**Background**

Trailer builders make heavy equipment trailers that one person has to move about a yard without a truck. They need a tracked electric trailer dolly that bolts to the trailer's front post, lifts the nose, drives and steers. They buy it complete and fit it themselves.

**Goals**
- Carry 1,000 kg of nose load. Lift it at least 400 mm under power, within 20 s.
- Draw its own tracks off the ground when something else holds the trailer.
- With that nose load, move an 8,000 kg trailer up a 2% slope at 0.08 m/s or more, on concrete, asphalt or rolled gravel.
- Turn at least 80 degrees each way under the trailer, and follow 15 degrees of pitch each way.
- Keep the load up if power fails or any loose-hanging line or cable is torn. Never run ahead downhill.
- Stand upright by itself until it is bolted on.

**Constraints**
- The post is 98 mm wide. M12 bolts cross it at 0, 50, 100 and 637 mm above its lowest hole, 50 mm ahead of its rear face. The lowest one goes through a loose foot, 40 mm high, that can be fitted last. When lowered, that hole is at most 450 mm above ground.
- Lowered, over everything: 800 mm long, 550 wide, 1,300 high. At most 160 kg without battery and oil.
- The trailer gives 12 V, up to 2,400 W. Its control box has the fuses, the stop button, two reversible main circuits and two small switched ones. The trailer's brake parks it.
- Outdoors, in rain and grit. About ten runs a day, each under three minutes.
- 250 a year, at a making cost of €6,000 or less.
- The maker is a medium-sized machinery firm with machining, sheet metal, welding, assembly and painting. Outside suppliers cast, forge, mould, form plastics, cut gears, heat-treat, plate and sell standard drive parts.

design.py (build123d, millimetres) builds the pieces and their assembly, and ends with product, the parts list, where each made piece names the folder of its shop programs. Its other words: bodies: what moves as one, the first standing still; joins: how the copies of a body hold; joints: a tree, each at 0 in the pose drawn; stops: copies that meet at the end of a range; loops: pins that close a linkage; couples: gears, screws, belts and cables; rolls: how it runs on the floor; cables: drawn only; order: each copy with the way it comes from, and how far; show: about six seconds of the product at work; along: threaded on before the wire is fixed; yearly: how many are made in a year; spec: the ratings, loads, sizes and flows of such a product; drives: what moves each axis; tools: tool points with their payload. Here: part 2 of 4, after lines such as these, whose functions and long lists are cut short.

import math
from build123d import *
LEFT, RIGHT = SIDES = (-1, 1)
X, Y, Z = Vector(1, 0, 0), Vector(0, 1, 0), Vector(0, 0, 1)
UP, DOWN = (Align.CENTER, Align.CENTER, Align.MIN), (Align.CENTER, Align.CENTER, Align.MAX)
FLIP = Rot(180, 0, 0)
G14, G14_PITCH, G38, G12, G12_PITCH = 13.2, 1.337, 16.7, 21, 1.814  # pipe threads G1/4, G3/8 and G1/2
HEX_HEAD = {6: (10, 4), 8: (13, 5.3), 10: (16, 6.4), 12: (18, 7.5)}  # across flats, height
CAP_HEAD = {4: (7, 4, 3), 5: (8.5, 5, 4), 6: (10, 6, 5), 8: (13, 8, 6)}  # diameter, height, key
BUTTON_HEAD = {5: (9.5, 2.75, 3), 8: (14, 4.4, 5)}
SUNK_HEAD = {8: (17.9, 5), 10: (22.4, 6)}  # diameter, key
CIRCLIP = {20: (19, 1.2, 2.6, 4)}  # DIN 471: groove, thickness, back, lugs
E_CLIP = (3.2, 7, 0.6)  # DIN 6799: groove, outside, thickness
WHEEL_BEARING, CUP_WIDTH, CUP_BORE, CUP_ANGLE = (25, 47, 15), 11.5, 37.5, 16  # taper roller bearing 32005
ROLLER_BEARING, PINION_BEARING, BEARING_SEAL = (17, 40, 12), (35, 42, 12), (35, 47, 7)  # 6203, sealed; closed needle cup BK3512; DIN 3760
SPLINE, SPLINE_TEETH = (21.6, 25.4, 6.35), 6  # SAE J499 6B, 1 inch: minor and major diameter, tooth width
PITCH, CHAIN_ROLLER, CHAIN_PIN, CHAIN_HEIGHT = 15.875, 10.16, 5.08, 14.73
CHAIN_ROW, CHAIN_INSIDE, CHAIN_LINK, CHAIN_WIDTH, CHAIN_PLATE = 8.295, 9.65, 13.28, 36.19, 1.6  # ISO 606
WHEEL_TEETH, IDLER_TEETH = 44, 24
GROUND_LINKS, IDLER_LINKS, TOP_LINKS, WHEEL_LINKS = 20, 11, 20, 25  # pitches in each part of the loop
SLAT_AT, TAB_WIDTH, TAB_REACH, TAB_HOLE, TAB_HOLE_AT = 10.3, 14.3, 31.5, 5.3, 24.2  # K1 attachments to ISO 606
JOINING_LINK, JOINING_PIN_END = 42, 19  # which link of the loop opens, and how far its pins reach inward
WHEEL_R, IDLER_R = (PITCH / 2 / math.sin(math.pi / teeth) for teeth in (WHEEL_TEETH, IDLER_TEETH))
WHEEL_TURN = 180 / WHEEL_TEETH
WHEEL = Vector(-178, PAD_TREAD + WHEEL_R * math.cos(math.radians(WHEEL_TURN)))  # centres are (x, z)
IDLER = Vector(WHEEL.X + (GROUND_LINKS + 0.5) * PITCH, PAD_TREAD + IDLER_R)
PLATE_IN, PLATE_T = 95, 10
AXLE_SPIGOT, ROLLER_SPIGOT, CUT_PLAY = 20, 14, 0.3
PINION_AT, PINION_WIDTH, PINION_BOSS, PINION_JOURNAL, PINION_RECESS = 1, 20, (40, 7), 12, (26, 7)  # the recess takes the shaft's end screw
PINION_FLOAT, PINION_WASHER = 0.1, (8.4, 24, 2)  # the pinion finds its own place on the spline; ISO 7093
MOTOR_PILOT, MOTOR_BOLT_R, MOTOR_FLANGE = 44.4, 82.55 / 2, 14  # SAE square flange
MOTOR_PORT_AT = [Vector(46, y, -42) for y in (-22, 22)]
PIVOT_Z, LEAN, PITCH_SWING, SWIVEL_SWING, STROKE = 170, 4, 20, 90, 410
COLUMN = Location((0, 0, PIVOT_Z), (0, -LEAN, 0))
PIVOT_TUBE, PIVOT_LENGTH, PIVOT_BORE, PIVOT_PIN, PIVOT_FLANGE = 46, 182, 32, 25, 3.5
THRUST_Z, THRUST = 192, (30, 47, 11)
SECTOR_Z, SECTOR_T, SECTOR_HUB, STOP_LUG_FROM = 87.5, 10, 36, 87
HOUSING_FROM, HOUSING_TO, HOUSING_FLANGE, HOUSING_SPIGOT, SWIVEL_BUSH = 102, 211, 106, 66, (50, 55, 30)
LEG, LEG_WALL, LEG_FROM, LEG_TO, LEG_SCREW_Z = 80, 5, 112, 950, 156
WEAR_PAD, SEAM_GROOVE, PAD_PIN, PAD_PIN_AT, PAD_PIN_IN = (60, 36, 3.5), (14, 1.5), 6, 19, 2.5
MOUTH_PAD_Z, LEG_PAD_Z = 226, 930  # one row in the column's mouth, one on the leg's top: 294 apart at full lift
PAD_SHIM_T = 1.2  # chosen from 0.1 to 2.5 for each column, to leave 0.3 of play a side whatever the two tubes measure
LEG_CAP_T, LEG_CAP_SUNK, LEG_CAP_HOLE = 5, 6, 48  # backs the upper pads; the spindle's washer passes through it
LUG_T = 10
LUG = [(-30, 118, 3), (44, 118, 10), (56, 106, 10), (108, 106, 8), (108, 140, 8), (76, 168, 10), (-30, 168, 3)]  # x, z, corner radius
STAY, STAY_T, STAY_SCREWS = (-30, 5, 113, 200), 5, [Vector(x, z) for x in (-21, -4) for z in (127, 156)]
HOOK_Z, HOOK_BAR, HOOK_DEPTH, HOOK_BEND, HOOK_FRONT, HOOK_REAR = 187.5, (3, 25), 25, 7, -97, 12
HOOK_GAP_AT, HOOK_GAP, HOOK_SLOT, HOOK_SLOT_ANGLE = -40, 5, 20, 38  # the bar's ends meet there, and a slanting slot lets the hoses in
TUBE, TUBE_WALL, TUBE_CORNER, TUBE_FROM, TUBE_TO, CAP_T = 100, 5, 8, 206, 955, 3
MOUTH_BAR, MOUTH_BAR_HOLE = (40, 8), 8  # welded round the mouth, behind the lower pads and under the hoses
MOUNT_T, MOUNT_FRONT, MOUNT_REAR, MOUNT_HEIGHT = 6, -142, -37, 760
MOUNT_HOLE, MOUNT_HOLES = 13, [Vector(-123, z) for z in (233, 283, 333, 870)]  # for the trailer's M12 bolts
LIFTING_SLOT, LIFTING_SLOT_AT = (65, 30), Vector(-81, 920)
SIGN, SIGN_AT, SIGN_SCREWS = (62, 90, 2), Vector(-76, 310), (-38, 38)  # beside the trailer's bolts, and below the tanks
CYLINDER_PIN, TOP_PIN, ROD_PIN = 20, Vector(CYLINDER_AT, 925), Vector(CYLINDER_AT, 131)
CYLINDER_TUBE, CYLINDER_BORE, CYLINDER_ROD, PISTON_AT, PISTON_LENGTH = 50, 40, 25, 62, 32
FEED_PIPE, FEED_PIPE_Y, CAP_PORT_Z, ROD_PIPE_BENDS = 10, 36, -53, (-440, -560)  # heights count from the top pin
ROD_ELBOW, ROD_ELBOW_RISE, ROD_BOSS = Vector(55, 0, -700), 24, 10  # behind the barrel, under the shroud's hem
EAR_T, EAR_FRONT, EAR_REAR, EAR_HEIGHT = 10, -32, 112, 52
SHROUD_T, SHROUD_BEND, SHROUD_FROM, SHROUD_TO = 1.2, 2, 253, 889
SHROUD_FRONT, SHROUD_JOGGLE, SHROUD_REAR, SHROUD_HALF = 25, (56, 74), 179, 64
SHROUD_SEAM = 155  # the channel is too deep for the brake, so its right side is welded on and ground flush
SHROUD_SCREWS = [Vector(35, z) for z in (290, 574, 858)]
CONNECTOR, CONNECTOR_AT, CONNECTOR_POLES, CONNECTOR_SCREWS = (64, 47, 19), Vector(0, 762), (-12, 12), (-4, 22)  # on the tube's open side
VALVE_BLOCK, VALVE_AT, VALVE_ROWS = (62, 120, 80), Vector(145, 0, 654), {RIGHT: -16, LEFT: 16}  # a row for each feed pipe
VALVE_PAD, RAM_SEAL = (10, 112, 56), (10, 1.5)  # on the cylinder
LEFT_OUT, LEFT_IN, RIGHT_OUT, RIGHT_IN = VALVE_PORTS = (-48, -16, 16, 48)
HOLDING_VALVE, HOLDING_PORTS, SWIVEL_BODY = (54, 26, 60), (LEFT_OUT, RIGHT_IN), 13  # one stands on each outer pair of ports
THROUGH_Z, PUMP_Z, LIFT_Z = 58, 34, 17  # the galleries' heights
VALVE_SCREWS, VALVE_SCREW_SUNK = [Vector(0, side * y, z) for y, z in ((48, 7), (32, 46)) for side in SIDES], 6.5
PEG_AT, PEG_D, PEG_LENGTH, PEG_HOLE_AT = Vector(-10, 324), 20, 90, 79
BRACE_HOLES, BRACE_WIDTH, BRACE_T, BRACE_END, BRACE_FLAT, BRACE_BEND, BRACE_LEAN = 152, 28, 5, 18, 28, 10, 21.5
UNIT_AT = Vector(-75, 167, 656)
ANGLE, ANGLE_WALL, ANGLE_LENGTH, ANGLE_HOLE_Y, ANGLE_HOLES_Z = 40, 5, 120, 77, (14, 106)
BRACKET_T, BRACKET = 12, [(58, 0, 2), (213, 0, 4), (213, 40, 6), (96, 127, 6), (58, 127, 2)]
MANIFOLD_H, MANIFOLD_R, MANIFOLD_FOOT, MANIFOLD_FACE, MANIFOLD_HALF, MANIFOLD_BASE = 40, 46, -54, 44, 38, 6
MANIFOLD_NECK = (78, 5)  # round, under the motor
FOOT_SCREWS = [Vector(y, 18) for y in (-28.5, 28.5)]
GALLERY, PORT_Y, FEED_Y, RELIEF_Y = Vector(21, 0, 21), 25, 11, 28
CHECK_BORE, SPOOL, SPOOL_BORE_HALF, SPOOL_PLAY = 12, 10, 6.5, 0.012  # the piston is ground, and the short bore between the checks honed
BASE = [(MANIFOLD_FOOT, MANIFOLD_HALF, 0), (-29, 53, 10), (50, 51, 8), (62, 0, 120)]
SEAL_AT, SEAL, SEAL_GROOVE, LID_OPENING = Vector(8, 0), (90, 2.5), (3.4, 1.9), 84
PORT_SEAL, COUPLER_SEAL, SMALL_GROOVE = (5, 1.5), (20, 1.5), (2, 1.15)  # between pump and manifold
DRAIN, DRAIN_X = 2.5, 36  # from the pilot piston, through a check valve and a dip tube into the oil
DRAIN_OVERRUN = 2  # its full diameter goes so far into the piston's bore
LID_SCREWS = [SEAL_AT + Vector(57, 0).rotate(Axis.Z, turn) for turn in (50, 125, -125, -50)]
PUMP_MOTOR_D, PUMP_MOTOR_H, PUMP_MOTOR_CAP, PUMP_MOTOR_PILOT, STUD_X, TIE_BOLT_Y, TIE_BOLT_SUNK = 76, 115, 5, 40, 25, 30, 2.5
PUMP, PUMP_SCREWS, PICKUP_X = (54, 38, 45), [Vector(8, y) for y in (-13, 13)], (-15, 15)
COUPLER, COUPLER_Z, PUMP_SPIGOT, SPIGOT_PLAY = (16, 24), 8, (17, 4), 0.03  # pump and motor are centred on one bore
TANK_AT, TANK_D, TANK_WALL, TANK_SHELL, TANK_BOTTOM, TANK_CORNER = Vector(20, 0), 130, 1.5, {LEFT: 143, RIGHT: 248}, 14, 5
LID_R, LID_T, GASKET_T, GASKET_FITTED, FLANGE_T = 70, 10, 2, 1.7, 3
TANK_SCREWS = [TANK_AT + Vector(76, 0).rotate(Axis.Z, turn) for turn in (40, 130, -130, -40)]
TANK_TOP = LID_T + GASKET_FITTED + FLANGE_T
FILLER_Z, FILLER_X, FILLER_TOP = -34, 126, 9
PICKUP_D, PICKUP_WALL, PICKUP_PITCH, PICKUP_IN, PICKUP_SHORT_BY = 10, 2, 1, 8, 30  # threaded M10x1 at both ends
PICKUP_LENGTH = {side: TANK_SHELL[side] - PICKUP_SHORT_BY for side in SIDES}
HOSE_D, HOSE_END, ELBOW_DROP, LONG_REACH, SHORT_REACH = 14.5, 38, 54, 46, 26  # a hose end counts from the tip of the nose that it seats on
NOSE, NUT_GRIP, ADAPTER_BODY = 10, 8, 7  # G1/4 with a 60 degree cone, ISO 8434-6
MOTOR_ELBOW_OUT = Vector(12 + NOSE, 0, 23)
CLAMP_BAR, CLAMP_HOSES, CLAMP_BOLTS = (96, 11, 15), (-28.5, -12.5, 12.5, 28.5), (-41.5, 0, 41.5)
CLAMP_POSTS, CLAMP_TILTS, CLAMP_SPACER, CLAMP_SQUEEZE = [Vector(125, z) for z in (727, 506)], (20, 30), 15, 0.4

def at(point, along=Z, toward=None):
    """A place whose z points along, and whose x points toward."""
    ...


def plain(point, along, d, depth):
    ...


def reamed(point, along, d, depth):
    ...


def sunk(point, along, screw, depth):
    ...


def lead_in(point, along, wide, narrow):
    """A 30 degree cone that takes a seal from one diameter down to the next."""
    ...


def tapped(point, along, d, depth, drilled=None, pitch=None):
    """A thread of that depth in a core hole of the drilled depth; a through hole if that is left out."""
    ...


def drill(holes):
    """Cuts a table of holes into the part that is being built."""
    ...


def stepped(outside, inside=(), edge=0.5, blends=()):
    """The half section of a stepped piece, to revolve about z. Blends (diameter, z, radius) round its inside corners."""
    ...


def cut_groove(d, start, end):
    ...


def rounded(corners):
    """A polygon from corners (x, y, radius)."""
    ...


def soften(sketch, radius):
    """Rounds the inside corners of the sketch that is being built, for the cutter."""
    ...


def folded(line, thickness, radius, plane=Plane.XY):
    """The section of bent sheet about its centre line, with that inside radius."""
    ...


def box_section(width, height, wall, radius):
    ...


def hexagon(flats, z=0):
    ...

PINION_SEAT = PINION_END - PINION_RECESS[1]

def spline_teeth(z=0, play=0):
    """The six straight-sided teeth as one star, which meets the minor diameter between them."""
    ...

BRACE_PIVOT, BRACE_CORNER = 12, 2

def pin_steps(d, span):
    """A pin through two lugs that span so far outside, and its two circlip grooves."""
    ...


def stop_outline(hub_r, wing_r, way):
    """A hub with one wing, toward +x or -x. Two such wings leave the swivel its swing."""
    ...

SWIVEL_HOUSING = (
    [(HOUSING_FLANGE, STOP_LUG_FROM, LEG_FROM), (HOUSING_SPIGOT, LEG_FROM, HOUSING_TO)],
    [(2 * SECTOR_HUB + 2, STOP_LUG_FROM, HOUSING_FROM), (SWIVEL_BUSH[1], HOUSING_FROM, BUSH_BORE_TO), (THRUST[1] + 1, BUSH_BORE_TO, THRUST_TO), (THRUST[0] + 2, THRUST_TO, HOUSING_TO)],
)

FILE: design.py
GREASE_WAYS = [plain((way * HOUSING_SPIGOT / 2, 0, LEG_SCREW_Z), -X * way, 9, (HOUSING_SPIGOT - SWIVEL_BUSH[1]) / 2 + 1) for way in (-1, 1)]


def make_swivel_housing():
    """The leg is welded onto its flange; the spigot stands clear of the leg's walls and seam. A quarter of the skirt is left as the stop lug."""
    with BuildPart() as housing:
        revolve(stepped(*SWIVEL_HOUSING))
        with BuildSketch(Plane.XY.offset(STOP_LUG_FROM)):
            Circle(HOUSING_FLANGE)
            add(stop_outline(SECTOR_HUB, HOUSING_FLANGE - 1, -1), mode=Mode.SUBTRACT)
        extrude(amount=HOUSING_FROM - STOP_LUG_FROM, mode=Mode.SUBTRACT)
        drill(GREASE_WAYS)
    return housing.part


WALLS = (X, Y, -X, -Y)


def pad_pins(across, z):
    """Where the wear pads' pins pass the four walls of a square tube: point and outward direction."""
    return [(way * across / 2 + Z.cross(way) * side * PAD_PIN_AT + Z * z, way) for way in WALLS for side in SIDES]


LEG_HOLES = [plain(point, -way, PAD_PIN, LEG_WALL) for point, way in pad_pins(LEG, LEG_PAD_Z)]
LEG_HOLES += [tapped(way * LEG / 2 + Z * LEG_SCREW_Z, -way, 8, LEG_WALL) for way in (X, -X)]  # their screws shut the swivel's grease ways


def make_leg():
    with BuildPart() as leg:
        with BuildSketch(Plane.XY.offset(LEG_FROM)):
            add(box_section(LEG, LEG, LEG_WALL, 2 * LEG_WALL))
        extrude(amount=LEG_TO - LEG_FROM)
        drill(LEG_HOLES)
    return leg.part


def make_leg_cap():
    with BuildPart() as cap:
        with BuildSketch():
            RectangleRounded(LEG - 2 * LEG_WALL - CUT_PLAY, LEG - 2 * LEG_WALL - CUT_PLAY, LEG_WALL)
            Circle(LEG_CAP_HOLE / 2, mode=Mode.SUBTRACT)
        extrude(amount=LEG_CAP_T)
    return cap.part


def pad_outline(hole):
    with BuildSketch() as outline:
        RectangleRounded(*WEAR_PAD[:2], 2)
        with GridLocations(2 * PAD_PIN_AT, 0, 2, 1):
            Circle(hole / 2, mode=Mode.SUBTRACT)
    return outline.sketch


def make_wear_pad():
    """The groove passes the seam inside the column tube; behind the lower pads that seam is ground off."""
    with BuildPart() as pad:
        extrude(pad_outline(PAD_PIN), WEAR_PAD[2], dir=Z)
        chamfer(pad.faces().sort_by(Axis.Z)[-1].outer_wire().edges(), 0.8)
        with Locations(Z * WEAR_PAD[2]):
            Box(SEAM_GROOVE[0], WEAR_PAD[1], SEAM_GROOVE[1], align=DOWN, mode=Mode.SUBTRACT)
    return pad.part


def make_pad_shim():
    with BuildPart() as shim:
        extrude(pad_outline(PAD_PIN + 0.5), PAD_SHIM_T, dir=Z)
    return shim.part


LUG_BORE = [reamed(ROD_PIN + Z * LUG_T, -Z, CYLINDER_PIN, LUG_T)]
LUG_THREADS = [tapped(screw + Z * LUG_T, -Z, 6, LUG_T) for screw in STAY_SCREWS]


def make_leg_lug():
    with BuildPart() as lug:
        extrude(rounded(LUG), LUG_T, dir=Z)
        drill(LUG_BORE + LUG_THREADS)
    return lug.part


def make_hose_stay():
    front, rear, foot, top = STAY
    with BuildPart() as stay:
        with BuildSketch():
            add(rounded([(front, foot, 3), (rear, foot, 3), (rear, top, 3), (front, top, 3)]))
            with Locations(STAY_SCREWS):
                Circle(3.3, mode=Mode.SUBTRACT)
        extrude(amount=STAY_T)
    return stay.part


HOOK_LINE = [
    (HOOK_GAP_AT + HOOK_GAP / 2, -HOOK_DEPTH), (HOOK_REAR, -HOOK_DEPTH), (HOOK_REAR, 0), (HOOK_FRONT, 0), (HOOK_FRONT, -HOOK_DEPTH), (HOOK_GAP_AT - HOOK_GAP / 2, -HOOK_DEPTH),
]
HOOK_SLOT_AT = Vector(HOOK_GAP_AT, -HOOK_DEPTH - HOOK_BAR[0] / 2, 0)


def make_hose_hook():
    """A closed loop, whose outer side ends in two pointed fingers."""
    with BuildPart() as hook:
        extrude(folded(HOOK_LINE, HOOK_BAR[0], HOOK_BEND - HOOK_BAR[0] / 2), HOOK_BAR[1] / 2, both=True)
        with Locations(at(HOOK_SLOT_AT, Y, X.rotate(Axis.Y, HOOK_SLOT_ANGLE))):
            Box(3 * HOOK_BAR[1], HOOK_SLOT, HOOK_BAR[0], align=UP, mode=Mode.SUBTRACT)
    return hook.part


# ================================================================ column
TUBE_SCREWS = SHROUD_SCREWS + [CONNECTOR_AT + Y * up for up in CONNECTOR_SCREWS]
TUBE_HOLES = [tapped((screw.X, side * TUBE / 2, screw.Y), -Y * side, 5, TUBE_WALL) for side in SIDES for screw in TUBE_SCREWS]
TUBE_HOLES += [tapped(point, -way, PAD_PIN, TUBE_WALL) for point, way in pad_pins(TUBE, MOUTH_PAD_Z)]


def make_column_tube():
    with BuildPart() as tube:
        with BuildSketch(Plane.XY.offset(TUBE_FROM)):
            add(box_section(TUBE, TUBE, TUBE_WALL, TUBE_CORNER))
        extrude(amount=TUBE_TO - TUBE_FROM)
        drill(TUBE_HOLES)
    return tube.part


def mouth_bar(start, end):
    """At full lift the rated pull puts 18 kN on one lower pad: the bar and the wall behind it bear 140 to 180 MPa, and take no set at relief pressure."""
    with BuildPart() as bar:
        with BuildSketch():
            add(rounded([(x, way * MOUTH_BAR[0] / 2, 1) for x, way in ((start, -1), (end, -1), (end, 1), (start, 1))]))
            with GridLocations(2 * PAD_PIN_AT, 0, 2, 1):
                Circle(MOUTH_BAR_HOLE / 2, mode=Mode.SUBTRACT)
        extrude(amount=MOUTH_BAR[1])
    return bar.part


def make_mouth_bar():
    """On the front and the rear wall."""
    return mouth_bar(-TUBE / 2, TUBE / 2)


def make_mouth_side_bar():
    """From a mounting plate's edge to the rear bar's end, so that all four close a ring."""
    return mouth_bar(MOUNT_REAR, TUBE / 2 + MOUTH_BAR[1])


def make_column_cap():
    with BuildPart() as cap:
        with BuildSketch():
            RectangleRounded(TUBE - TUBE_WALL, TUBE - TUBE_WALL, TUBE_CORNER - TUBE_WALL / 2)
        extrude(amount=CAP_T)
    return cap.part


def mounting_plate_blank():
    top = TUBE_FROM + MOUNT_HEIGHT
    with BuildSketch() as blank:
        add(rounded([(MOUNT_FRONT, TUBE_FROM, 2), (MOUNT_REAR, TUBE_FROM, 2), (MOUNT_REAR, top, 2), (MOUNT_FRONT, top, 2)]))
        with Locations(MOUNT_HOLES):
            Circle(MOUNT_HOLE / 2, mode=Mode.SUBTRACT)
        with Locations(LIFTING_SLOT_AT):
            SlotOverall(*LIFTING_SLOT, rotation=90, mode=Mode.SUBTRACT)
    return blank.sketch


SIGN_THREADS = [tapped(SIGN_AT + Y * up, Z, 5, MOUNT_T) for up in SIGN_SCREWS]  # their screws end flush, for the post lies behind
SIGN_HOLES = [plain(Y * up, Z, 5.5, SIGN[2]) for up in SIGN_SCREWS]


def make_mounting_plate():
    with BuildPart() as plate:
        extrude(mounting_plate_blank(), MOUNT_T, dir=Z)
        drill(SIGN_THREADS)
    return plate.part


def make_warning_sign():
    """Lettered by laser through its paint: braces on, or column slung, before the upper three trailer bolts come out;
    braces off before lifting or driving."""
    with BuildPart() as sign:
        with BuildSketch():
            RectangleRounded(*SIGN[:2], 3)
        extrude(amount=SIGN[2])
        drill(SIGN_HOLES)
    return sign.part


EAR_BORE = [reamed(TOP_PIN + Z * EAR_T, -Z, CYLINDER_PIN, EAR_T)]


def ear_blank():
    low, high = TOP_PIN.Y - EAR_HEIGHT / 2, TOP_PIN.Y + EAR_HEIGHT / 2
    return rounded([(EAR_FRONT, low, 3), (EAR_REAR, low, 10), (EAR_REAR, high, 10), (EAR_FRONT, high, 3)])


def make_cylinder_ear():
    with BuildPart() as ear:
        extrude(ear_blank(), EAR_T, dir=Z)
        drill(EAR_BORE)
    return ear.part


SHROUD_SIDE = [(SHROUD_FRONT, (TUBE + SHROUD_T) / 2), (SHROUD_JOGGLE[0], (TUBE + SHROUD_T) / 2), (SHROUD_JOGGLE[1], SHROUD_HALF - SHROUD_T / 2), (SHROUD_REAR - SHROUD_T / 2, SHROUD_HALF - SHROUD_T / 2)]
SHROUD_LINE = [(x, -y) for x, y in SHROUD_SIDE] + [SHROUD_SIDE[-1], (SHROUD_SEAM, SHROUD_SIDE[-1][1])]
SHROUD_SIDE_LINE = SHROUD_SIDE[:-1] + SHROUD_LINE[-1:]


def shroud_side_holes(side):
    return [plain((screw.X, side * TUBE / 2, screw.Y), Y * side, 6.4, SHROUD_T) for screw in SHROUD_SCREWS]


WELD_BOSS_HOLE = 8  # takes the collar of a clamp's spacer, which is welded on from outside
SHROUD_HOLES = shroud_side_holes(LEFT) + [plain((post.X, -SHROUD_HALF, post.Y), Y, WELD_BOSS_HOLE, SHROUD_T) for post in CLAMP_POSTS]


def shroud_panel(line, holes):
    with BuildPart() as panel:
        extrude(folded(line, SHROUD_T, SHROUD_BEND, Plane.XY.offset(SHROUD_FROM)), SHROUD_TO - SHROUD_FROM, dir=Z)
        drill(holes)
    return panel.part


def make_rear_shroud():
    return shroud_panel(SHROUD_LINE, SHROUD_HOLES)


def make_shroud_side():
    return shroud_panel(SHROUD_SIDE_LINE, shroud_side_holes(RIGHT))


def port(point, along):
    return tapped(point, along, G14, 13, 16, G14_PITCH)


def cavity(point, along, core, lands):
    """For an M20x1.5 cartridge: a seat for the mouth's seal, the thread, and lands (diameter, depth), each behind a lead-in."""
    holes = [lead_in(point, along, 22, 18.5), tapped(point, along, 20, 11, core, 1.5)]
    for (wide, start), (narrow, end) in zip([(18.5, core), *lands], lands):
        holes += [lead_in(Vector(point) + along * start, along, wide, narrow), reamed(point, along, narrow, end)]
    return holes


# Each gallery opens into a wider step than the seals that pass it
CAVITY_CORE, DIVERTER_LANDS = 22, [(17, 38), (15, 50)]
PASSAGE, OVERRUN = 6, 5  # bore, and how far it is drilled past a crossing
GALLERIES = [(x, side, z) for pipe, x in VALVE_ROWS.items() for side, z in ((LEFT, THROUGH_Z), (RIGHT, PUMP_Z), (pipe, LIFT_Z))]  # side: where it is drilled from
RAM_PORTS = [Vector(-VALVE_BLOCK[0] / 2, pipe * FEED_PIPE_Y, LIFT_Z) for pipe in VALVE_ROWS]


def valve_block_holes():
    """One row of passages for each of the two oil lines. The left pump's oil goes straight on; the right pump's passes a diverter.
    The block is bolted onto the cylinder, so no hose holds the load, and a relief valve leads from each lift gallery to its pump gallery."""
    depth, width, height = VALVE_BLOCK
    holes = [plain(screw + X * depth / 2, -X, *size) for screw in VALVE_SCREWS for size in ((11, VALVE_SCREW_SUNK), (6.6, depth))]
    for x, ram_port in zip(VALVE_ROWS.values(), RAM_PORTS):
        for y, z in ((LEFT_OUT, THROUGH_Z), (LEFT_IN, THROUGH_Z), (RIGHT_OUT, DIVERTER_LANDS[1][1]), (RIGHT_IN, PUMP_Z)):
            holes += [port((x, y, height), -Z), plain((x, y, height), -Z, PASSAGE, height - z + OVERRUN)]
        holes += cavity((x, RIGHT_OUT, 0), Z, CAVITY_CORE, DIVERTER_LANDS) + cavity((x, LEFT_IN, 0), Z, CAVITY_CORE, DIVERTER_LANDS[:1])
        holes += [plain(ram_port, X, RAM_SEAL[0] + 2 * RAM_SEAL[1], SMALL_GROOVE[1]), plain(ram_port, X, PASSAGE, depth / 2 + x + OVERRUN)]
    for x, side, z in GALLERIES:
        mouth, reach = (x, side * width / 2, z), LEFT_IN + OVERRUN if z == THROUGH_Z else RIGHT_OUT - PASSAGE
        holes += [tapped(mouth, -Y * side, 8, 8, 10, 1), plain(mouth, -Y * side, PASSAGE, width / 2 + reach)]
    return holes


def make_valve_block():
    with BuildPart() as block:
        Box(*VALVE_BLOCK, align=UP)
        drill(valve_block_holes())
    return block.part


PEG = [(PEG_D, 0, PEG_LENGTH)]
PEG_HOLE = [plain((PEG_D / 2, 0, PEG_HOLE_AT), -X, 6.5, PEG_D)]


def make_peg():
    with BuildPart() as peg:
        revolve(stepped(PEG, edge=1))
        drill(PEG_HOLE)
    return peg.part


ANGLE_HOLES = [plain((0, ANGLE_HOLE_Y - TUBE / 2 - MOUNT_T, z), X, 9, ANGLE_WALL) for z in ANGLE_HOLES_Z]


def make_bracket_angle():
    with BuildPart() as angle:
        with BuildSketch():
            Rectangle(ANGLE, ANGLE_WALL, align=(Align.MIN, Align.MIN))
            Rectangle(ANGLE_WALL, ANGLE, align=(Align.MIN, Align.MIN))
        extrude(amount=ANGLE_LENGTH)
        drill(ANGLE_HOLES)
    return angle.part


# ================================================================ power units
def bracket_blank(side):
    return rounded([(side * y, z, radius) for y, z, radius in BRACKET][::side])


def bracket_holes(side):
    return [
        *[tapped((side * ANGLE_HOLE_Y, z, 0), Z, 8, BRACKET_T) for z in ANGLE_HOLES_Z],
        *[sunk(screw + X * side * UNIT_AT.Y, Z, 8, BRACKET_T) for screw in FOOT_SCREWS],
    ]


def pump_bracket(side):
    with BuildPart() as bracket:
        extrude(bracket_blank(side), BRACKET_T, dir=Z)
        drill(bracket_holes(side))
    return bracket.part


def make_left_pump_bracket():
    return pump_bracket(LEFT)


def make_right_pump_bracket():
    return pump_bracket(RIGHT)


def manifold_body():
    with BuildSketch() as body:
        Circle(MANIFOLD_R)
        Rectangle(-MANIFOLD_FOOT, 2 * MANIFOLD_HALF, align=(Align.MAX, Align.CENTER))
        bevel = MANIFOLD_R - MANIFOLD_HALF + 1
        corners = [(0, MANIFOLD_R), (MANIFOLD_FACE - bevel, MANIFOLD_R), (MANIFOLD_FACE, MANIFOLD_R - bevel)]
        Polygon(*[(x, -y) for x, y in corners], *corners[::-1], align=None)
        with Locations((MANIFOLD_FACE, 0)):
            Rectangle(MANIFOLD_R, 2 * MANIFOLD_R, align=(Align.MIN, Align.CENTER), mode=Mode.SUBTRACT)
        soften(body, 7)
    return body.sketch


def manifold_base():
    return rounded([(x, -y, radius) for x, y, radius in BASE[:-1]] + BASE[::-1])


CHECK_GALLERY = (16, 24)  # diameter, depth
MOTOR_SEAT = reamed(Z * MANIFOLD_H, -Z, PUMP_MOTOR_PILOT, 3)
SEAL_GROOVES = [(SEAL_AT, SEAL, SEAL_GROOVE), (Vector(0, 0), COUPLER_SEAL, SMALL_GROOVE)]


def manifold_holes():
    """Each pump port feeds one side of the pilot piston and a check valve; behind the check lie the hose port and its relief valve."""
    top = Z * MANIFOLD_H
    holes = [reamed(top, -Z, PUMP_SPIGOT[0], MANIFOLD_H), MOTOR_SEAT, reamed(GALLERY + Y * MANIFOLD_R, -Y, SPOOL, MANIFOLD_R + SPOOL_BORE_HALF + 1)]
    drain = Vector(MANIFOLD_FACE, 0, GALLERY.Z)
    holes += [tapped(drain, -X, 8, 7, 9, 1), plain(drain, -X, DRAIN, MANIFOLD_FACE - GALLERY.X - SPOOL / 2 + DRAIN_OVERRUN)]
    holes += [tapped(X * DRAIN_X, Z, 10, 8, 10, 1), plain(X * DRAIN_X, Z, 3, GALLERY.Z)]
    holes += [plain(screw + Z * MANIFOLD_BASE, -Z, 4.5, MANIFOLD_BASE) for screw in LID_SCREWS]
    holes += [tapped(screw, Z, 5, 12, 14.5) for screw in PUMP_SCREWS]
    holes += [tapped((MANIFOLD_FOOT, screw.X, screw.Y), X, 8, 20, 24) for screw in FOOT_SCREWS]
    for side in SIDES:
        check = GALLERY + Y * side * MANIFOLD_R
        holes += [
            tapped(top + Y * side * TIE_BOLT_Y, -Z, 5, 12, 14.5),
            *cavity(check, -Y * side, 14, []),
            plain(check, -Y * side, *CHECK_GALLERY),
            lead_in(check - Y * side * CHECK_GALLERY[1], -Y * side, CHECK_GALLERY[0], CHECK_BORE),
            reamed(check, -Y * side, CHECK_BORE, MANIFOLD_R - SPOOL_BORE_HALF),
            port(drain + Y * side * PORT_Y, -X),
            plain(drain + Y * side * PORT_Y, -X, PASSAGE, MANIFOLD_FACE - GALLERY.X),
            plain((GALLERY.X, side * FEED_Y, 0), Z, PORT_SEAL[0] + 2 * PORT_SEAL[1], SMALL_GROOVE[1]),
            plain((GALLERY.X, side * FEED_Y, 0), Z, 4, GALLERY.Z - 2),
            tapped((GALLERY.X, side * RELIEF_Y, 0), Z, 10, 8, 10, 1),
            plain((GALLERY.X, side * RELIEF_Y, 0), Z, 5, GALLERY.Z - 4),
        ]
    return holes


def make_manifold():
    with BuildPart() as manifold:
        extrude(manifold_base(), MANIFOLD_BASE, dir=Z)
        extrude(manifold_body(), MANIFOLD_H - MANIFOLD_NECK[1], dir=Z)
        Cylinder(MANIFOLD_NECK[0] / 2, MANIFOLD_H, align=UP)
        for centre, seal, (width, depth) in SEAL_GROOVES:
            with BuildSketch():
                with Locations(centre):
                    Circle((sum(seal) + width) / 2)
                    Circle((sum(seal) - width) / 2, mode=Mode.SUBTRACT)
            extrude(amount=depth, mode=Mode.SUBTRACT)
        drill(manifold_holes())
    return manifold.part


CHECK_NOSE, PILOT_TRAVEL, PILOT_NOTCH = 31, 3, 3
PILOT_STEM, PILOT_LAND = MANIFOLD_R - CHECK_NOSE - PILOT_TRAVEL, SPOOL_BORE_HALF + PILOT_TRAVEL
PILOT_PISTON = [(4, -PILOT_STEM, -PILOT_LAND), (SPOOL - SPOOL_PLAY, -PILOT_LAND, PILOT_LAND), (4, PILOT_LAND, PILOT_STEM)]
PILOT_WAIST = (7, -PILOT_TRAVEL, PILOT_TRAVEL)
PILOT_HOLES = [plain((SPOOL / 2, 0, way * PILOT_TRAVEL), -X, PILOT_NOTCH, SPOOL) for way in (-1, 1)]


def make_pilot_piston():
    """Pump pressure drives it against the far check, and opens that. Its waist lies open to the drain, and the far land's cross hole then
    stands out of the bore, so the oil that the cylinder's rod displaces gets back to the tank. The near land alone seals, over 5 mm:
    at 120 bar it passes 0.003 L/min, and 0.07 at the widest play of 0.025 and lying to one side.
    The drain's check valve lets nothing in: what the pump lacks comes through its suction checks, from under the oil."""
    with BuildPart() as piston:
        revolve(stepped(PILOT_PISTON, edge=0.3))
        cut_groove(*PILOT_WAIST)
        drill(PILOT_HOLES)
    return piston.part


def tank_rim(opening_at, opening, screw_hole=0):
    """The outline that lid, gasket and flange share: a disc with four lugs."""
    with BuildSketch() as rim:
        with Locations(TANK_AT):
            Circle(LID_R)
        with Locations(TANK_SCREWS):
            Circle(8)
        soften(rim, 8)
        with Locations(opening_at):
            Circle(opening / 2, mode=Mode.SUBTRACT)
        if screw_hole:
            with Locations(TANK_SCREWS):
                Circle(screw_hole / 2, mode=Mode.SUBTRACT)
    return rim.sketch


LID_HOLES = [tapped(screw + Z * LID_T, -Z, 4, 7.1, 8.2) for screw in LID_SCREWS]  # blind, for they lie over the oil
LID_HOLES += [tapped(screw + Z * LID_T, -Z, 5, LID_T) for screw in TANK_SCREWS]


def make_tank_lid():
    with BuildPart() as lid:
        extrude(tank_rim(SEAL_AT, LID_OPENING), LID_T, dir=Z)
        drill(LID_HOLES)
    return lid.part


def make_tank_gasket():
    with BuildPart() as gasket:
        extrude(tank_rim(TANK_AT, TANK_D - 4 * TANK_WALL, 5.5), GASKET_T, dir=Z)
    return gasket.part


def make_tank_flange():
    with BuildPart() as flange:
        extrude(tank_rim(TANK_AT, TANK_D - 4 * TANK_WALL, 5.5), FLANGE_T, dir=Z)
    return flange.part


FILLER_HOLE = [plain((TANK_D / 2, 0, TANK_TOP + FILLER_Z), -X, G12, 3 * TANK_WALL)]


def tank_shell(side):
    with BuildPart() as shell:
        with BuildSketch():
            Circle(TANK_D / 2)
            Circle(TANK_D / 2 - TANK_WALL, mode=Mode.SUBTRACT)
        extrude(amount=-TANK_SHELL[side])
        drill(FILLER_HOLE)
    return shell.part


def make_short_tank_shell():
    return tank_shell(LEFT)


def make_long_tank_shell():
    return tank_shell(RIGHT)


def make_tank_bottom():
    mid = (TANK_D - TANK_WALL) / 2
    with BuildPart() as bottom:
        revolve(folded([(0, TANK_WALL / 2), (mid, TANK_WALL / 2), (mid, TANK_BOTTOM)], TANK_WALL, TANK_CORNER - TANK_WALL, Plane.XZ))
    return bottom.part


def pickup(side):
    with BuildPart() as tube:
        with BuildSketch():
            Circle(PICKUP_D / 2)
            Circle(PICKUP_D / 2 - PICKUP_WALL, mode=Mode.SUBTRACT)
        extrude(amount=-PICKUP_LENGTH[side])
    return tube.part


def make_short_pickup():
    return pickup(LEFT)


def make_long_pickup():
    return pickup(RIGHT)


CLAMP_HOLES = [plain((x, CLAMP_BAR[1], CLAMP_BAR[2] / 2), -Y, 6.4, CLAMP_BAR[1]) for x in CLAMP_BOLTS]


def clamp_bar_blank():
    half, thick = CLAMP_BAR[0] / 2, CLAMP_BAR[1]
    with BuildSketch() as blank:
        add(rounded([(-half, 0, 0), (half, 0, 0), (half, thick, 1), (-half, thick, 1)]))
        with Locations([(x, 0) for x in CLAMP_HOSES]):
            Circle((HOSE_D - CLAMP_SQUEEZE) / 2, mode=Mode.SUBTRACT)
    return blank.sketch


def make_clamp_bar():
    with BuildPart() as bar:
        extrude(clamp_bar_blank(), CLAMP_BAR[2], dir=Z)
        drill(CLAMP_HOLES)
    return bar.part


# ================================================================ bought: fasteners, bearings and seals
def make_ring(bore, outside, length):
    """A washer, shim, plain bush or one ring of a ball bearing."""
    with BuildPart() as ring:
        with BuildSketch():
            Circle(outside / 2)
            Circle(bore / 2, mode=Mode.SUBTRACT)
        extrude(amount=length)
    return ring.part


def make_hex_bolt(d, length):
    with BuildPart() as bolt:
        extrude(hexagon(HEX_HEAD[d][0]), HEX_HEAD[d][1])
        Cylinder(d / 2, length, align=DOWN)
    return bolt.part


def make_cap_screw(d, length):
    head, high, key = CAP_HEAD[d]
    with BuildPart() as screw:
        Cylinder(head / 2, high, align=UP)
        Cylinder(d / 2, length, align=DOWN)
        extrude(hexagon(key, high), -high / 2, mode=Mode.SUBTRACT)
    return screw.part


def make_button_screw(d, length):
    head, high, key = BUTTON_HEAD[d]
    with BuildPart() as screw:
        Cylinder(head / 2, high, align=UP)
        fillet(screw.edges().sort_by(Axis.Z)[-1], 0.8 * high)
        Cylinder(d / 2, length, align=DOWN)
        extrude(hexagon(key, high), -0.6 * high, mode=Mode.SUBTRACT)
    return screw.part


def make_sunk_screw(d, length):
    head, key = SUNK_HEAD[d]
    with BuildPart() as screw:
        Cone(d / 2, head / 2, (head - d) / 2, align=DOWN)
        Cylinder(d / 2, length, align=DOWN)
        extrude(hexagon(key), -0.4 * d, mode=Mode.SUBTRACT)
    return screw.part


def make_nut(d, flats, high):
    with BuildPart() as nut:
        extrude(hexagon(flats), high)
        Hole(d / 2)
    return nut.part


def make_weld_boss():
    with BuildPart() as boss:
        Cylinder(7, CLAMP_SPACER, align=UP)
        Cylinder(WELD_BOSS_HOLE / 2 - 0.05, 1, align=DOWN)
        Hole(3)
    return boss.part


FLANGE_NUT = (26, 18, 12)  # flange, across flats, height


def make_flange_nut():
    with BuildPart() as nut:
        Cylinder(FLANGE_NUT[0] / 2, 2, align=UP)
        extrude(hexagon(FLANGE_NUT[1]), FLANGE_NUT[2])
        Hole(6)
    return nut.part


def make_set_screw(d, length):
    with BuildPart() as screw:
        Cylinder(d / 2, length, align=DOWN)
        extrude(hexagon(d / 2), -d / 2, mode=Mode.SUBTRACT)
    return screw.part


def make_spring_pin(d, length):
    with BuildPart() as pin:
        revolve(stepped([(d, -length, 0)], [(0.6 * d, -length, 0)], 0.4))
        Box(d, 0.1 * d, length, align=(Align.MIN, Align.CENTER, Align.MAX), mode=Mode.SUBTRACT)
    return pin.part

BRACE_SHOULDER, BRACE_THREAD = BRACE_T + 0.5, 10


def make_shoulder_bolt():
    with BuildPart() as bolt:
        extrude(hexagon(17), 7)
        Cylinder(BRACE_PIVOT / 2, BRACE_SHOULDER, align=DOWN)
        Cylinder(5, BRACE_SHOULDER + BRACE_THREAD, align=DOWN)
    return bolt.part


def make_circlip(shaft):
    groove, thick, back, lug = CIRCLIP[shaft]
    with BuildPart() as clip:
        with BuildSketch():
            with Locations((0, 0.2 * back)):
                Circle(groove / 2 + 0.8 * back)
            Rectangle(3 * lug, groove, align=(Align.CENTER, Align.MAX))
            Circle(groove / 2 + lug, mode=Mode.INTERSECT)
            Circle(groove / 2, mode=Mode.SUBTRACT)
            Rectangle(lug, groove, align=(Align.CENTER, Align.MAX), mode=Mode.SUBTRACT)
            with Locations([(way * lug, -(groove + lug) / 2 + lug / 6) for way in (-1, 1)]):
                Circle(1, mode=Mode.SUBTRACT)
        extrude(amount=thick)
    return clip.part


def make_e_clip():
    groove, outside, thick = E_CLIP
    with BuildPart() as clip:
        with BuildSketch():
            Circle(outside / 2)
            Circle(groove / 2, mode=Mode.SUBTRACT)
            Rectangle(0.85 * groove, outside, align=(Align.CENTER, Align.MIN), mode=Mode.SUBTRACT)
        extrude(amount=thick)
    return clip.part


def make_dowel(d, length):
    with BuildPart() as dowel:
        revolve(stepped([(d + 0.008, 0, length)]))  # m6
    return dowel.part


def raceway(z):
    """The radius of a taper roller bearing's outer raceway, so far from the cup's back."""
    return CUP_BORE / 2 + z * math.tan(math.radians(CUP_ANGLE))


def make_taper_cup():
    with BuildPart() as cup:
        Cylinder(WHEEL_BEARING[1] / 2, CUP_WIDTH, align=UP)
        Cone(raceway(0), raceway(CUP_WIDTH), CUP_WIDTH, align=UP, mode=Mode.SUBTRACT)
    return cup.part


def make_taper_cone():
    """The inner ring, with its rollers and cage as one band."""
    bore, _, width = WHEEL_BEARING
    rollers = [(raceway(z) - 0.04, z) for z in (1, CUP_WIDTH + 1)]
    with BuildPart() as cone:
        with BuildSketch(Plane.XZ):
            Polygon((bore / 2, 0), (15.5, 0), (15.5, 1), *rollers, (17.5, CUP_WIDTH + 1), (17.5, width), (bore / 2, width), align=None)
        revolve()
    return cone.part


def make_needle_cup():
    """Stands on its open end."""
    bore, outside, width = PINION_BEARING
    with BuildPart() as cup:
        revolve(stepped([(outside, 0, width)]))
        drill([plain(Z, Z, outside - 2, width - 2), plain((0, 0, 0), Z, bore + 1, 1)])
    return cup.part


def make_needles():
    """The needles and their cage as one band."""
    bore, outside, width = PINION_BEARING
    with BuildPart() as needles:
        revolve(stepped([(outside - 2.04, 1.1, width - 1.1)], [(bore, 1.1, width - 1.1)]))
    return needles.part


def make_flanged_bush():
    with BuildPart() as bush:
        revolve(stepped([(PIVOT_BORE, PIVOT_FLANGE - 25, 0), (39, 0, PIVOT_FLANGE)], [(PIVOT_PIN, PIVOT_FLANGE - 25, PIVOT_FLANGE)], 0.3))
    return bush.part


THRUST_RACE, THRUST_BALL = (THRUST[0] + THRUST[1]) / 4, 6


def make_thrust_washer(bore):
    with BuildPart() as washer:
        add(make_ring(bore, THRUST[1], (THRUST[2] - 0.55 * THRUST_BALL) / 2))
        with Locations(Z * (THRUST[2] / 2 + 0.1)):
            Torus(THRUST_RACE, 0.52 * THRUST_BALL, mode=Mode.SUBTRACT)
    return washer.part


def make_thrust_balls():
    with BuildPart() as balls:
        Cylinder(THRUST_RACE + 3.7, 2.2)
        Hole(THRUST_RACE - 3.7)
        with PolarLocations(THRUST_RACE, 17):
            Sphere(THRUST_BALL / 2)
    return balls.part


def make_o_ring(bore, cord):
    with BuildPart() as ring:
        Torus((bore + cord) / 2, cord / 2)
    return ring.part


def make_lock_pin():
    """A headed pin along z, with a square wire bail from its head to its tip."""
    with BuildPart() as pin:
        revolve(stepped([(6, -36, 26), (11, 26, 34)]))
        with BuildLine(Plane.XZ) as bail:
            FilletPolyline((0, 30), (48, 30), (48, -31), (0, -31), radius=6)
        with BuildSketch(Plane(bail.line @ 0, z_dir=bail.line % 0)):
            Circle(1.5)
        sweep(path=bail.wire())
    return pin.part


# ================================================================ bought: chain
def chain_links():
    """The place of each link in (x, z), with y outward; the first lies under the wheel."""
    idler_pins = [IDLER + Vector(0, -IDLER_R).rotate(Axis.Z, 360 * k / IDLER_TEETH) for k in range(IDLER_LINKS + 1)]
    wheel_pins = [WHEEL + Vector(0, -WHEEL_R).rotate(Axis.Z, WHEEL_TURN - 360 * k / WHEEL_TEETH) for k in range(WHEEL_LINKS, -1, -1)]
    ground = [wheel_pins[-1] + X * k * PITCH for k in range(GROUND_LINKS)]
    top = [idler_pins[-1] + (wheel_pins[0] - idler_pins[-1]) * (k / TOP_LINKS) for k in range(1, TOP_LINKS)]
    pins = wheel_pins[-2:-1] + ground + idler_pins + top + wheel_pins[:-2]
    return [Location((p + q) / 2, (0, 0, math.degrees(math.atan2(p.Y - q.Y, p.X - q.X)))) for p, q in zip(pins, pins[1:] + pins[:1])]


def chain_plate(z):
    with BuildSketch(Plane.XY.offset(z)) as plate:
        SlotCenterToCenter(PITCH, CHAIN_HEIGHT)
    return plate.sketch


def inner_link():
    with BuildPart() as link:
        extrude(chain_plate(0), CHAIN_LINK / 2, both=True)
        Box(3 * PITCH, PITCH, CHAIN_INSIDE, mode=Mode.SUBTRACT)
        with GridLocations(PITCH, 0, 2, 1):
            Cylinder(CHAIN_ROLLER / 2, CHAIN_INSIDE)
            Hole(CHAIN_PIN / 2 + 0.04)
    return link.solid()


OUTER_LINK = CHAIN_ROW + CHAIN_LINK / 2 + 0.05  # from the middle to an outer plate
CLIP_AT = -OUTER_LINK - CHAIN_PLATE - E_CLIP[2] - 0.1


def tab_plate(way):
    """An outer plate, with its tab bent outward."""
    mid, level = way * (OUTER_LINK + CHAIN_PLATE / 2), SLAT_AT - CHAIN_PLATE / 2
    with BuildPart() as plate:
        extrude(chain_plate(mid), CHAIN_PLATE / 2, both=True)
        extrude(folded([(0, mid), (level, mid), (level, way * TAB_REACH)], CHAIN_PLATE, 1, Plane.YZ), TAB_WIDTH / 2, both=True)
        drill([plain((0, SLAT_AT, way * TAB_HOLE_AT), -Y, TAB_HOLE, CHAIN_PLATE)])
    return plate.part


def slat_link():
    with BuildPart() as link:
        extrude(chain_plate(0), CHAIN_PLATE, both=True)
        add([tab_plate(way) for way in SIDES])
        with GridLocations(PITCH, 0, 2, 1):
            Cylinder(CHAIN_PIN / 2, CHAIN_WIDTH)
    return link.solid()


def make_slat_chain():
    """An open length, with an inner link at each end."""
    inner, slat, places = inner_link(), slat_link(), chain_links()
    rows = [inner.moved(place * Pos(Z * row)) for place in places[1::2] for row in (-CHAIN_ROW, CHAIN_ROW)]
    return Part(Compound(rows + [slat.moved(places[k]) for k in range(0, len(places), 2) if k != JOINING_LINK]).wrapped)


def make_joining_link():
    """Two pins that are riveted into one plate, and grooved for their clips."""
    groove = (CLIP_AT - 0.025, CLIP_AT + E_CLIP[2] + 0.025)
    with BuildPart() as pin:
        revolve(stepped([(CHAIN_PIN, -JOINING_PIN_END, CHAIN_WIDTH / 2)], edge=0.3))
        cut_groove(E_CLIP[0], *groove)
    with BuildPart() as link:
        add(tab_plate(1))
        with GridLocations(PITCH, 0, 2, 1):
            add(pin.part)
    return link.part


JOINING_HOLES = [plain((way * PITCH / 2, 0, -CHAIN_WIDTH / 2), Z, CHAIN_PIN + 0.04, CHAIN_WIDTH) for way in SIDES]


def make_joining_plate():
    with BuildPart() as plate:
        add(tab_plate(-1))
        drill(JOINING_HOLES)
    return plate.part


def make_middle_plate():
    with BuildPart() as plate:
        extrude(chain_plate(0), CHAIN_PLATE, both=True)
        drill(JOINING_HOLES)
    return plate.part


# ================================================================ bought: hydraulics and electrics
MOTOR_JOURNAL = (30, -60)  # diameter, inner end
MOTOR_THREADS = [tapped(Vector(MOTOR_BOLT_R, 0).rotate(Axis.Z, turn), -Z, 10, MOTOR_FLANGE) for turn in (45, 135, 225, 315)]
MOTOR_THREADS += [tapped(point, -X, G38, 14, pitch=G14_PITCH) for point in MOTOR_PORT_AT]
SHAFT_END = PLATE_T + PINION_AT + PINION_SEAT + PINION_FLOAT
SHAFT_THREAD = [tapped(Z * SHAFT_END, -Z, 8, 18)]


def make_track_motor():
    """An orbital motor: flange face on z = 0, shaft toward +z, ports toward +x."""
    with BuildPart() as motor:
        with BuildSketch():
            Rectangle(84, 84)
            Circle(53, mode=Mode.INTERSECT)
        extrude(amount=-MOTOR_FLANGE)
        # end cap, roller set, valve plate, front housing, neck and pilot
        revolve(stepped([(84, -133, -116), (88, -116, -92), (85, -92, -84), (82, -84, -22), (70, -22, 0), (MOTOR_PILOT, 0, 3)], edge=1))
        with BuildSketch(Plane.YZ):
            with Locations((0, MOTOR_PORT_AT[0].Z)):
                RectangleRounded(74, 34, 8)
        extrude(amount=MOTOR_PORT_AT[0].X)
        with BuildSketch(Plane.XY.offset(-133)):
            with PolarLocations(31, 4, 45):
                RegularPolygon(6.5, 6, major_radius=False)
        extrude(amount=-7)
        drill(MOTOR_THREADS + [plain(Z * 3, -Z, MOTOR_JOURNAL[0] + 0.08, 3.05 - MOTOR_JOURNAL[1])])
    return motor.part


def make_track_motor_shaft():
    shoulder = PLATE_T + PINION_AT - PINION_BOSS[1]
    with BuildPart() as shaft:
        revolve(stepped([(*MOTOR_JOURNAL, shoulder), (SPLINE[0] - 0.05, shoulder, SHAFT_END)]))
        extrude(spline_teeth(shoulder, 0.12), SHAFT_END - shoulder, dir=Z)
        drill(SHAFT_THREAD)
    return shaft.part


CYLINDER_CLOSED = TOP_PIN.Y - ROD_PIN.Y
VALVE_FROM_PIN = VALVE_AT - Vector(TOP_PIN.X, 0, TOP_PIN.Y)
VALVE_FACE = VALVE_FROM_PIN - X * VALVE_BLOCK[0] / 2
ROD_PORT = Vector(CYLINDER_TUBE / 2 + ROD_BOSS, 0, ROD_ELBOW.Z)
CYLINDER_THREADS = [tapped(VALVE_FACE + screw, -X, 6, VALVE_PAD[0]) for screw in VALVE_SCREWS] + [tapped(ROD_PORT, -X, G14, 13, pitch=G14_PITCH)]
CAP_PIPE = [(0, FEED_PIPE_Y, CAP_PORT_Z), (0, CYLINDER_BORE / 2, CAP_PORT_Z)]
ROD_PIPE = [(0, -FEED_PIPE_Y, ROD_PIPE_BENDS[0]), (ROD_ELBOW.X, 0, ROD_PIPE_BENDS[1]), ROD_ELBOW + Z * ROD_ELBOW_RISE]


def make_cylinder_barrel():
    """Hangs down from the top pin, which lies along y. Two steel pipes lead from its valve pad to its ends."""
    end = 34 - CYLINDER_CLOSED
    ports = [VALVE_FROM_PIN + port for port in RAM_PORTS]
    with BuildPart() as barrel:
        revolve(stepped([(CYLINDER_TUBE, end, -12)], edge=2))
        Cylinder(18, TUBE - 2, rotation=(90, 0, 0))
        with Locations(VALVE_FACE):
            Box(*VALVE_PAD, align=(Align.MAX, Align.CENTER, Align.MIN))
        with Locations(at(ROD_PORT, -X)):
            Cylinder(11, ROD_PORT.X, align=UP)
        for route, start in zip((CAP_PIPE, ROD_PIPE), ports):
            with BuildLine() as pipe:
                FilletPolyline(start - X, (0, start.Y, start.Z), *route, radius=FEED_PIPE)
            with BuildSketch(Plane(start - X, z_dir=-X)):
                Circle(FEED_PIPE / 2)
            sweep(path=pipe.wire())
        drill([plain(-Z * PISTON_AT, -Z, CYLINDER_BORE, PISTON_LENGTH + STROKE), plain(Z * end, Z, CYLINDER_ROD + 0.1, -end - PISTON_AT)])
        drill(CYLINDER_THREADS + [plain(start, -X, PASSAGE, VALVE_PAD[0]) for start in ports] + [plain(Y * TUBE / 2, -Y, CYLINDER_PIN + 0.1, TUBE)])
    return barrel.part


def make_ram_elbow():
    """Takes the rod side's pipe into the barrel; the oil goes on up inside the stop tube."""
    with BuildPart() as elbow:
        Box(17, 17, 19)
        chamfer(elbow.edges().group_by(Axis.Z)[0], 2)
        Cylinder(7, ROD_ELBOW_RISE, align=UP)
        extrude(hexagon(19, ROD_ELBOW_RISE), -12)
        with Locations(at(ROD_PORT - ROD_ELBOW - X * STUD, X)):
            Cylinder(G14 / 2, ROD_ELBOW.X - ROD_PORT.X + STUD, align=UP)
        with BuildSketch(Plane.YZ.offset(ROD_PORT.X - ROD_ELBOW.X)):  # the lock nut
            RegularPolygon(9.5, 6, major_radius=False)
        extrude(amount=6)
    return elbow.part


def make_cylinder_rod():
    with BuildPart() as rod:
        revolve(stepped([(CYLINDER_ROD, 11 - CYLINDER_CLOSED, -PISTON_AT - PISTON_LENGTH), (CYLINDER_BORE - 0.1, -PISTON_AT - PISTON_LENGTH, -PISTON_AT)]))
        with Locations(-Z * CYLINDER_CLOSED):
            Cylinder(18, LEG - 2, rotation=(90, 0, 0))
        drill([plain((0, LEG / 2, -CYLINDER_CLOSED), -Y, CYLINDER_PIN + 0.1, LEG)])
    return rod.part


STUD, FERRULE = 11, (18, 28)  # a fitting's thread length; the crimped ferrule's diameter and length
SWIVEL_NUT_THREAD = [tapped(-Z * NUT_GRIP, Z, G14, NUT_GRIP, pitch=G14_PITCH)]


def make_adapter():
    """A stud for the port and a nose for a swivel nut."""
    with BuildPart() as adapter:
        revolve(stepped([(G14, -STUD, 0), (16, 0, ADAPTER_BODY), (G14, ADAPTER_BODY, ADAPTER_BODY + NOSE)]))
        extrude(hexagon(19), ADAPTER_BODY)
        Hole(2.5)
    return adapter.part


def swivel_nut():
    extrude(hexagon(19, -NUT_GRIP), NUT_GRIP + 6)
    drill(SWIVEL_NUT_THREAD)


def make_swivel_adapter():
    """A swivel nut below, and a stud for a port above."""
    with BuildPart() as adapter:
        revolve(stepped([(12, 0, SWIVEL_BODY), (G14, SWIVEL_BODY, SWIVEL_BODY + STUD)]))
        extrude(hexagon(19, SWIVEL_BODY), -6)
        swivel_nut()
        Hole(2.5)
    return adapter.part


HOLDING_THREADS = [tapped((x, 0, way * HOLDING_VALVE[2] / 2), -Z * way, G14, STUD + 2, pitch=G14_PITCH) for x in VALVE_ROWS.values() for way in SIDES]


def make_holding_valve():
    """Its upper ports face the pump. Oil goes freely to the load, and comes back only as fast as the other line's pressure opens its cartridge."""
    with BuildPart() as valve:
        Box(*HOLDING_VALVE)
        chamfer(valve.edges().filter_by(Axis.Z), 1)
        with BuildSketch(Plane.YZ.offset(-HOLDING_VALVE[0] / 2)):
            with GridLocations(0, 24, 1, 2):
                RegularPolygon(9.5, 6, major_radius=False, rotation=30)
        extrude(amount=-7)
        with BuildSketch(Plane.YZ.offset(-HOLDING_VALVE[0] / 2)):
            with GridLocations(0, 24, 1, 2):
                Circle(6)
        extrude(amount=-17)
        drill(HOLDING_THREADS + [plain(port["at"], port["along"], 5, HOLDING_VALVE[2]) for port in HOLDING_THREADS[::2]])
    return valve.part


def make_straight_hose_end():
    with BuildPart() as end:
        revolve(stepped([(12, 0, HOSE_END - FERRULE[1]), (FERRULE[0], HOSE_END - FERRULE[1], HOSE_END)]))
        swivel_nut()
        Hole(2.5)
    return end.part


def make_bent_hose_end(reach):
    """Leaves its seat along z and turns toward +x."""
    with BuildPart() as end:
        with BuildLine(Plane.XZ) as neck:
            FilletPolyline((0, 0), (0, reach), (ELBOW_DROP, reach), radius=16)
        with BuildSketch():
            Circle(5)
        sweep(path=neck.wire())
        swivel_nut()
        with Locations(at((ELBOW_DROP, 0, reach), -X)):
            Cylinder(FERRULE[0] / 2, FERRULE[1], align=UP)
    return end.part


def make_motor_elbow():
    with BuildPart() as elbow:
        revolve(stepped([(G38, -STUD, 0), (16, 0, MOTOR_ELBOW_OUT.Z)]))
        extrude(hexagon(22), 7)
        with Locations(Z * MOTOR_ELBOW_OUT.Z):
            Box(2 * (MOTOR_ELBOW_OUT.X - NOSE), 20, 21)
        chamfer(elbow.edges().group_by(Axis.Z)[-1], 2)
        with Locations(at(MOTOR_ELBOW_OUT, -X)):
            Cylinder(G14 / 2, NOSE, align=UP)
    return elbow.part


SEAL_BAND = [(DIVERTER_LANDS[0][0], -CAVITY_CORE - 7, -CAVITY_CORE - 2), (13, -CAVITY_CORE - 2, -10)]  # between the lift and the pump gallery


def make_diverter():
    """A cartridge with its nose toward -z, and its coil and nut above."""
    narrow, depth = DIVERTER_LANDS[1]
    with BuildPart() as valve:
        revolve(stepped([(narrow, 2 - depth, 9 - depth), (11, 9 - depth, SEAL_BAND[0][1]), *SEAL_BAND, (20, -10, 8), (28, 8, 52), (18, 52, 60)]))
        extrude(hexagon(24), 8)
    return valve.part


def make_ram_relief():
    with BuildPart() as valve:
        revolve(stepped([*SEAL_BAND, (20, -10, 32), (8, 32, 42)]))
        extrude(hexagon(24), 8)
    return valve.part


DRAIN_CHECK_THREADS = [tapped(Z * PUMP[2], -Z, PICKUP_D, PICKUP_IN + 2, pitch=PICKUP_PITCH)]


def make_drain_check():
    with BuildPart() as valve:
        extrude(hexagon(14), PUMP[2])
        Cylinder(5, 7, align=DOWN)
        drill(DRAIN_CHECK_THREADS)
    return valve.part


def make_sealing_plug():
    with BuildPart() as plug:
        Cylinder(4, 6, align=DOWN)
        extrude(hexagon(4), -3.5, mode=Mode.SUBTRACT)
    return plug.part


def make_pilot_check():
    with BuildPart() as check:
        revolve(stepped([(CHECK_BORE, -CHECK_NOSE, -10), (20, -10, 0), (17, 0, 13)]))
        extrude(hexagon(24), 9)
    return check.part


def make_relief_valve():
    with BuildPart() as valve:
        revolve(stepped([(10, -7, 0), (12, 0, 30), (6, 30, 36)]))
        extrude(hexagon(14), 7)
    return valve.part


def tang(z, length, turn=0):
    """The flat end of a shaft."""
    with BuildSketch(Plane.XY.offset(z)) as flat:
        Rectangle(8, 4, rotation=turn)
    extrude(flat.sketch, length)


def make_pump_motor():
    with BuildPart() as motor:
        revolve(stepped([(10, -6, -2.5), (PUMP_MOTOR_PILOT - SPIGOT_PLAY, -2.5, 0), (PUMP_MOTOR_D, 0, PUMP_MOTOR_H - PUMP_MOTOR_CAP)]))
        tang(-6, -12, 90)
        with GridLocations(0, 2 * TIE_BOLT_Y, 1, 2):
            Hole(2.75)
    return motor.part


STUD_SEAT, STUD_TOP = 13, 23


def make_motor_terminal():
    with BuildPart() as terminal:
        revolve(stepped([(14, 0, 2), (11, 2, STUD_SEAT), (6, STUD_SEAT, STUD_TOP)]))
    return terminal.part


def make_pump_motor_cap():
    with BuildPart() as cap:
        revolve(stepped([(PUMP_MOTOR_D, 0, PUMP_MOTOR_CAP)], edge=1))
        with Locations([(0, side * TIE_BOLT_Y, PUMP_MOTOR_CAP) for side in SIDES]):
            CounterBoreHole(2.75, 4.75, TIE_BOLT_SUNK)
    return cap.part


def make_cable_lug():
    with BuildPart() as lug:
        with BuildSketch():
            with Locations((6, 0)):
                SlotCenterToCenter(12, 13)
            Circle(3.2, mode=Mode.SUBTRACT)
        extrude(amount=2)
        with Locations(at((14, 0, 5), X)):
            Cylinder(5.5, 14, align=UP)
    return lug.part


def make_coupler():
    """An Oldham coupling: its two slots cross, and each tang slides along its own."""
    with BuildPart() as coupler:
        revolve(stepped([(COUPLER[0], 0, COUPLER[1])]))
        with Locations(Pos(Z * 5), Pos(Z * (COUPLER[1] - 5)) * Rot(0, 0, 90)):
            Box(COUPLER[0], 4.1, 10, mode=Mode.SUBTRACT)
    return coupler.part


PUMP_THREADS = [tapped((x, 0, -PUMP[2]), Z, PICKUP_D, PICKUP_IN + 2, pitch=PICKUP_PITCH) for x in PICKUP_X]
STRAINER_THREADS = [tapped(Z * PICKUP_IN, -Z, PICKUP_D, PICKUP_IN + 2, pitch=PICKUP_PITCH)]


def make_gear_pump():
    with BuildPart() as pump:
        with BuildSketch():
            RectangleRounded(*PUMP[:2], 8)
        extrude(amount=-PUMP[2])
        revolve(stepped([(PUMP_SPIGOT[0] - SPIGOT_PLAY, -2, PUMP_SPIGOT[1]), (10, PUMP_SPIGOT[1], COUPLER_Z - 0.1)]))
        tang(0, COUPLER_Z + 9.9)
        drill([plain(screw, -Z, 5.5, PUMP[2]) for screw in PUMP_SCREWS])
        drill([plain((GALLERY.X, side * FEED_Y, 0), -Z, 4, 10) for side in SIDES])
        drill(PUMP_THREADS)
    return pump.part


def make_strainer():
    with BuildPart() as strainer:
        revolve(stepped([(26, -9, 2), (16, 2, PICKUP_IN)], edge=1))
        drill(STRAINER_THREADS)
    return strainer.part


FILLER_REACH, FILLER_RISE = FILLER_X - TANK_AT.X - TANK_D / 2 + 2 * TANK_WALL, FILLER_TOP - FILLER_Z


def make_filler_neck():
    with BuildPart() as neck:
        with BuildLine(Plane.XZ) as bend:
            FilletPolyline((0, 0), (0, -FILLER_RISE), (-FILLER_REACH, -FILLER_RISE), radius=16)
        with BuildSketch():
            Circle(G12 / 2)
            Circle(G12 / 2 - 2.5, mode=Mode.SUBTRACT)
        sweep(path=bend.wire())
        revolve(stepped([(G12 + 5, -21, -12)], [(G12 - 1, -21, -12)], 1))  # the collar under the cap
    return neck.part


FILLER_CAP_THREADS = [tapped(-Z * 11, Z, G12, 11, pitch=G12_PITCH)]


def make_filler_cap():
    with BuildPart() as cap:
        revolve(stepped([(30, -11, 3)], edge=1.5))
        with PolarLocations(15.6, 18):  # finger grip
            Cylinder(1.3, 30, mode=Mode.SUBTRACT)
        drill(FILLER_CAP_THREADS + [plain((0, 0, 0), Z, 1.5, 3)])
    return cap.part


def make_power_connector():
    """Lies on z = 0. The leads enter at +x, and the control box's half plugs in at -x."""
    length, width, thick = CONNECTOR
    with BuildPart() as connector:
        Box(*CONNECTOR, align=UP)
        fillet(connector.edges().filter_by(Axis.X), 2)
        with Locations((-length / 2, 0, thick / 2)):
            Box(36, width - 5, thick - 5, mode=Mode.SUBTRACT)
            with Locations((0, width / 2, 0)):  # the key
                Box(24, 6, 4, mode=Mode.SUBTRACT)
        drill([plain((x, 0, 0), Z, 5.3, thick) for x in CONNECTOR_SCREWS])
    return connector.part


TIE_STRAP, TIE_HEAD = (1.3, 4.8), (8, 5, 8)


def make_cable_tie():
    """Drawn tight round four hoses that lie abreast along x."""
    grip = HOSE_D - CLAMP_SQUEEZE
    with BuildPart() as tie:
        with BuildSketch():
            SlotCenterToCenter(3 * HOSE_D, grip + 2 * TIE_STRAP[0])
            SlotCenterToCenter(3 * HOSE_D, grip, mode=Mode.SUBTRACT)
        extrude(amount=TIE_STRAP[1] / 2, both=True)
        with Locations(Y * grip / 2):
            Box(*TIE_HEAD, align=(Align.CENTER, Align.MIN, Align.CENTER))
    return tie.part


COIL_PLUG = (12, 34)


def make_coil_plug():
    with BuildPart() as plug:
        revolve(stepped([(COIL_PLUG[0], -COIL_PLUG[1], -12), (9, -12, 0)]))
        with Locations((COIL_PLUG[0] / 2, 0, -COIL_PLUG[1])):
            Box(2, 3, 12, align=UP)  # the key
    return plug.part


# ================================================================ places
def track(side, centre, depth=0, turn=0):
    """On one track: z points outward from the plate's outer face, and turn runs from +x toward +z."""
    return at((centre.X, side * (PLATE_IN + PLATE_T + depth), centre.Y), Y * side, X.rotate(Axis.Y, -turn))


def inboard(side, centre, depth=0):
    """On a track plate's inner face, with z pointing toward the middle."""
    return track(side, centre, -PLATE_T - depth) * FLIP


def upright(side, inner, thickness=0):
    """For a flat piece drawn in (x, z), whose inner face lies so far from the middle."""
    return at(Y * (inner + thickness if side == RIGHT else -inner), -Y, X)


def beside(side, point, y):
    """On the column, at (x, z) and y from the middle, with z pointing outward."""
    return COLUMN * at((point.X, side * y, point.Y), Y * side, X)


def pin_clips(place, d, span):
    return [place * turn * Pos(Z * (pin_steps(d, span)[1][1][1] + 0.05)) for turn in (FLIP, Pos())]
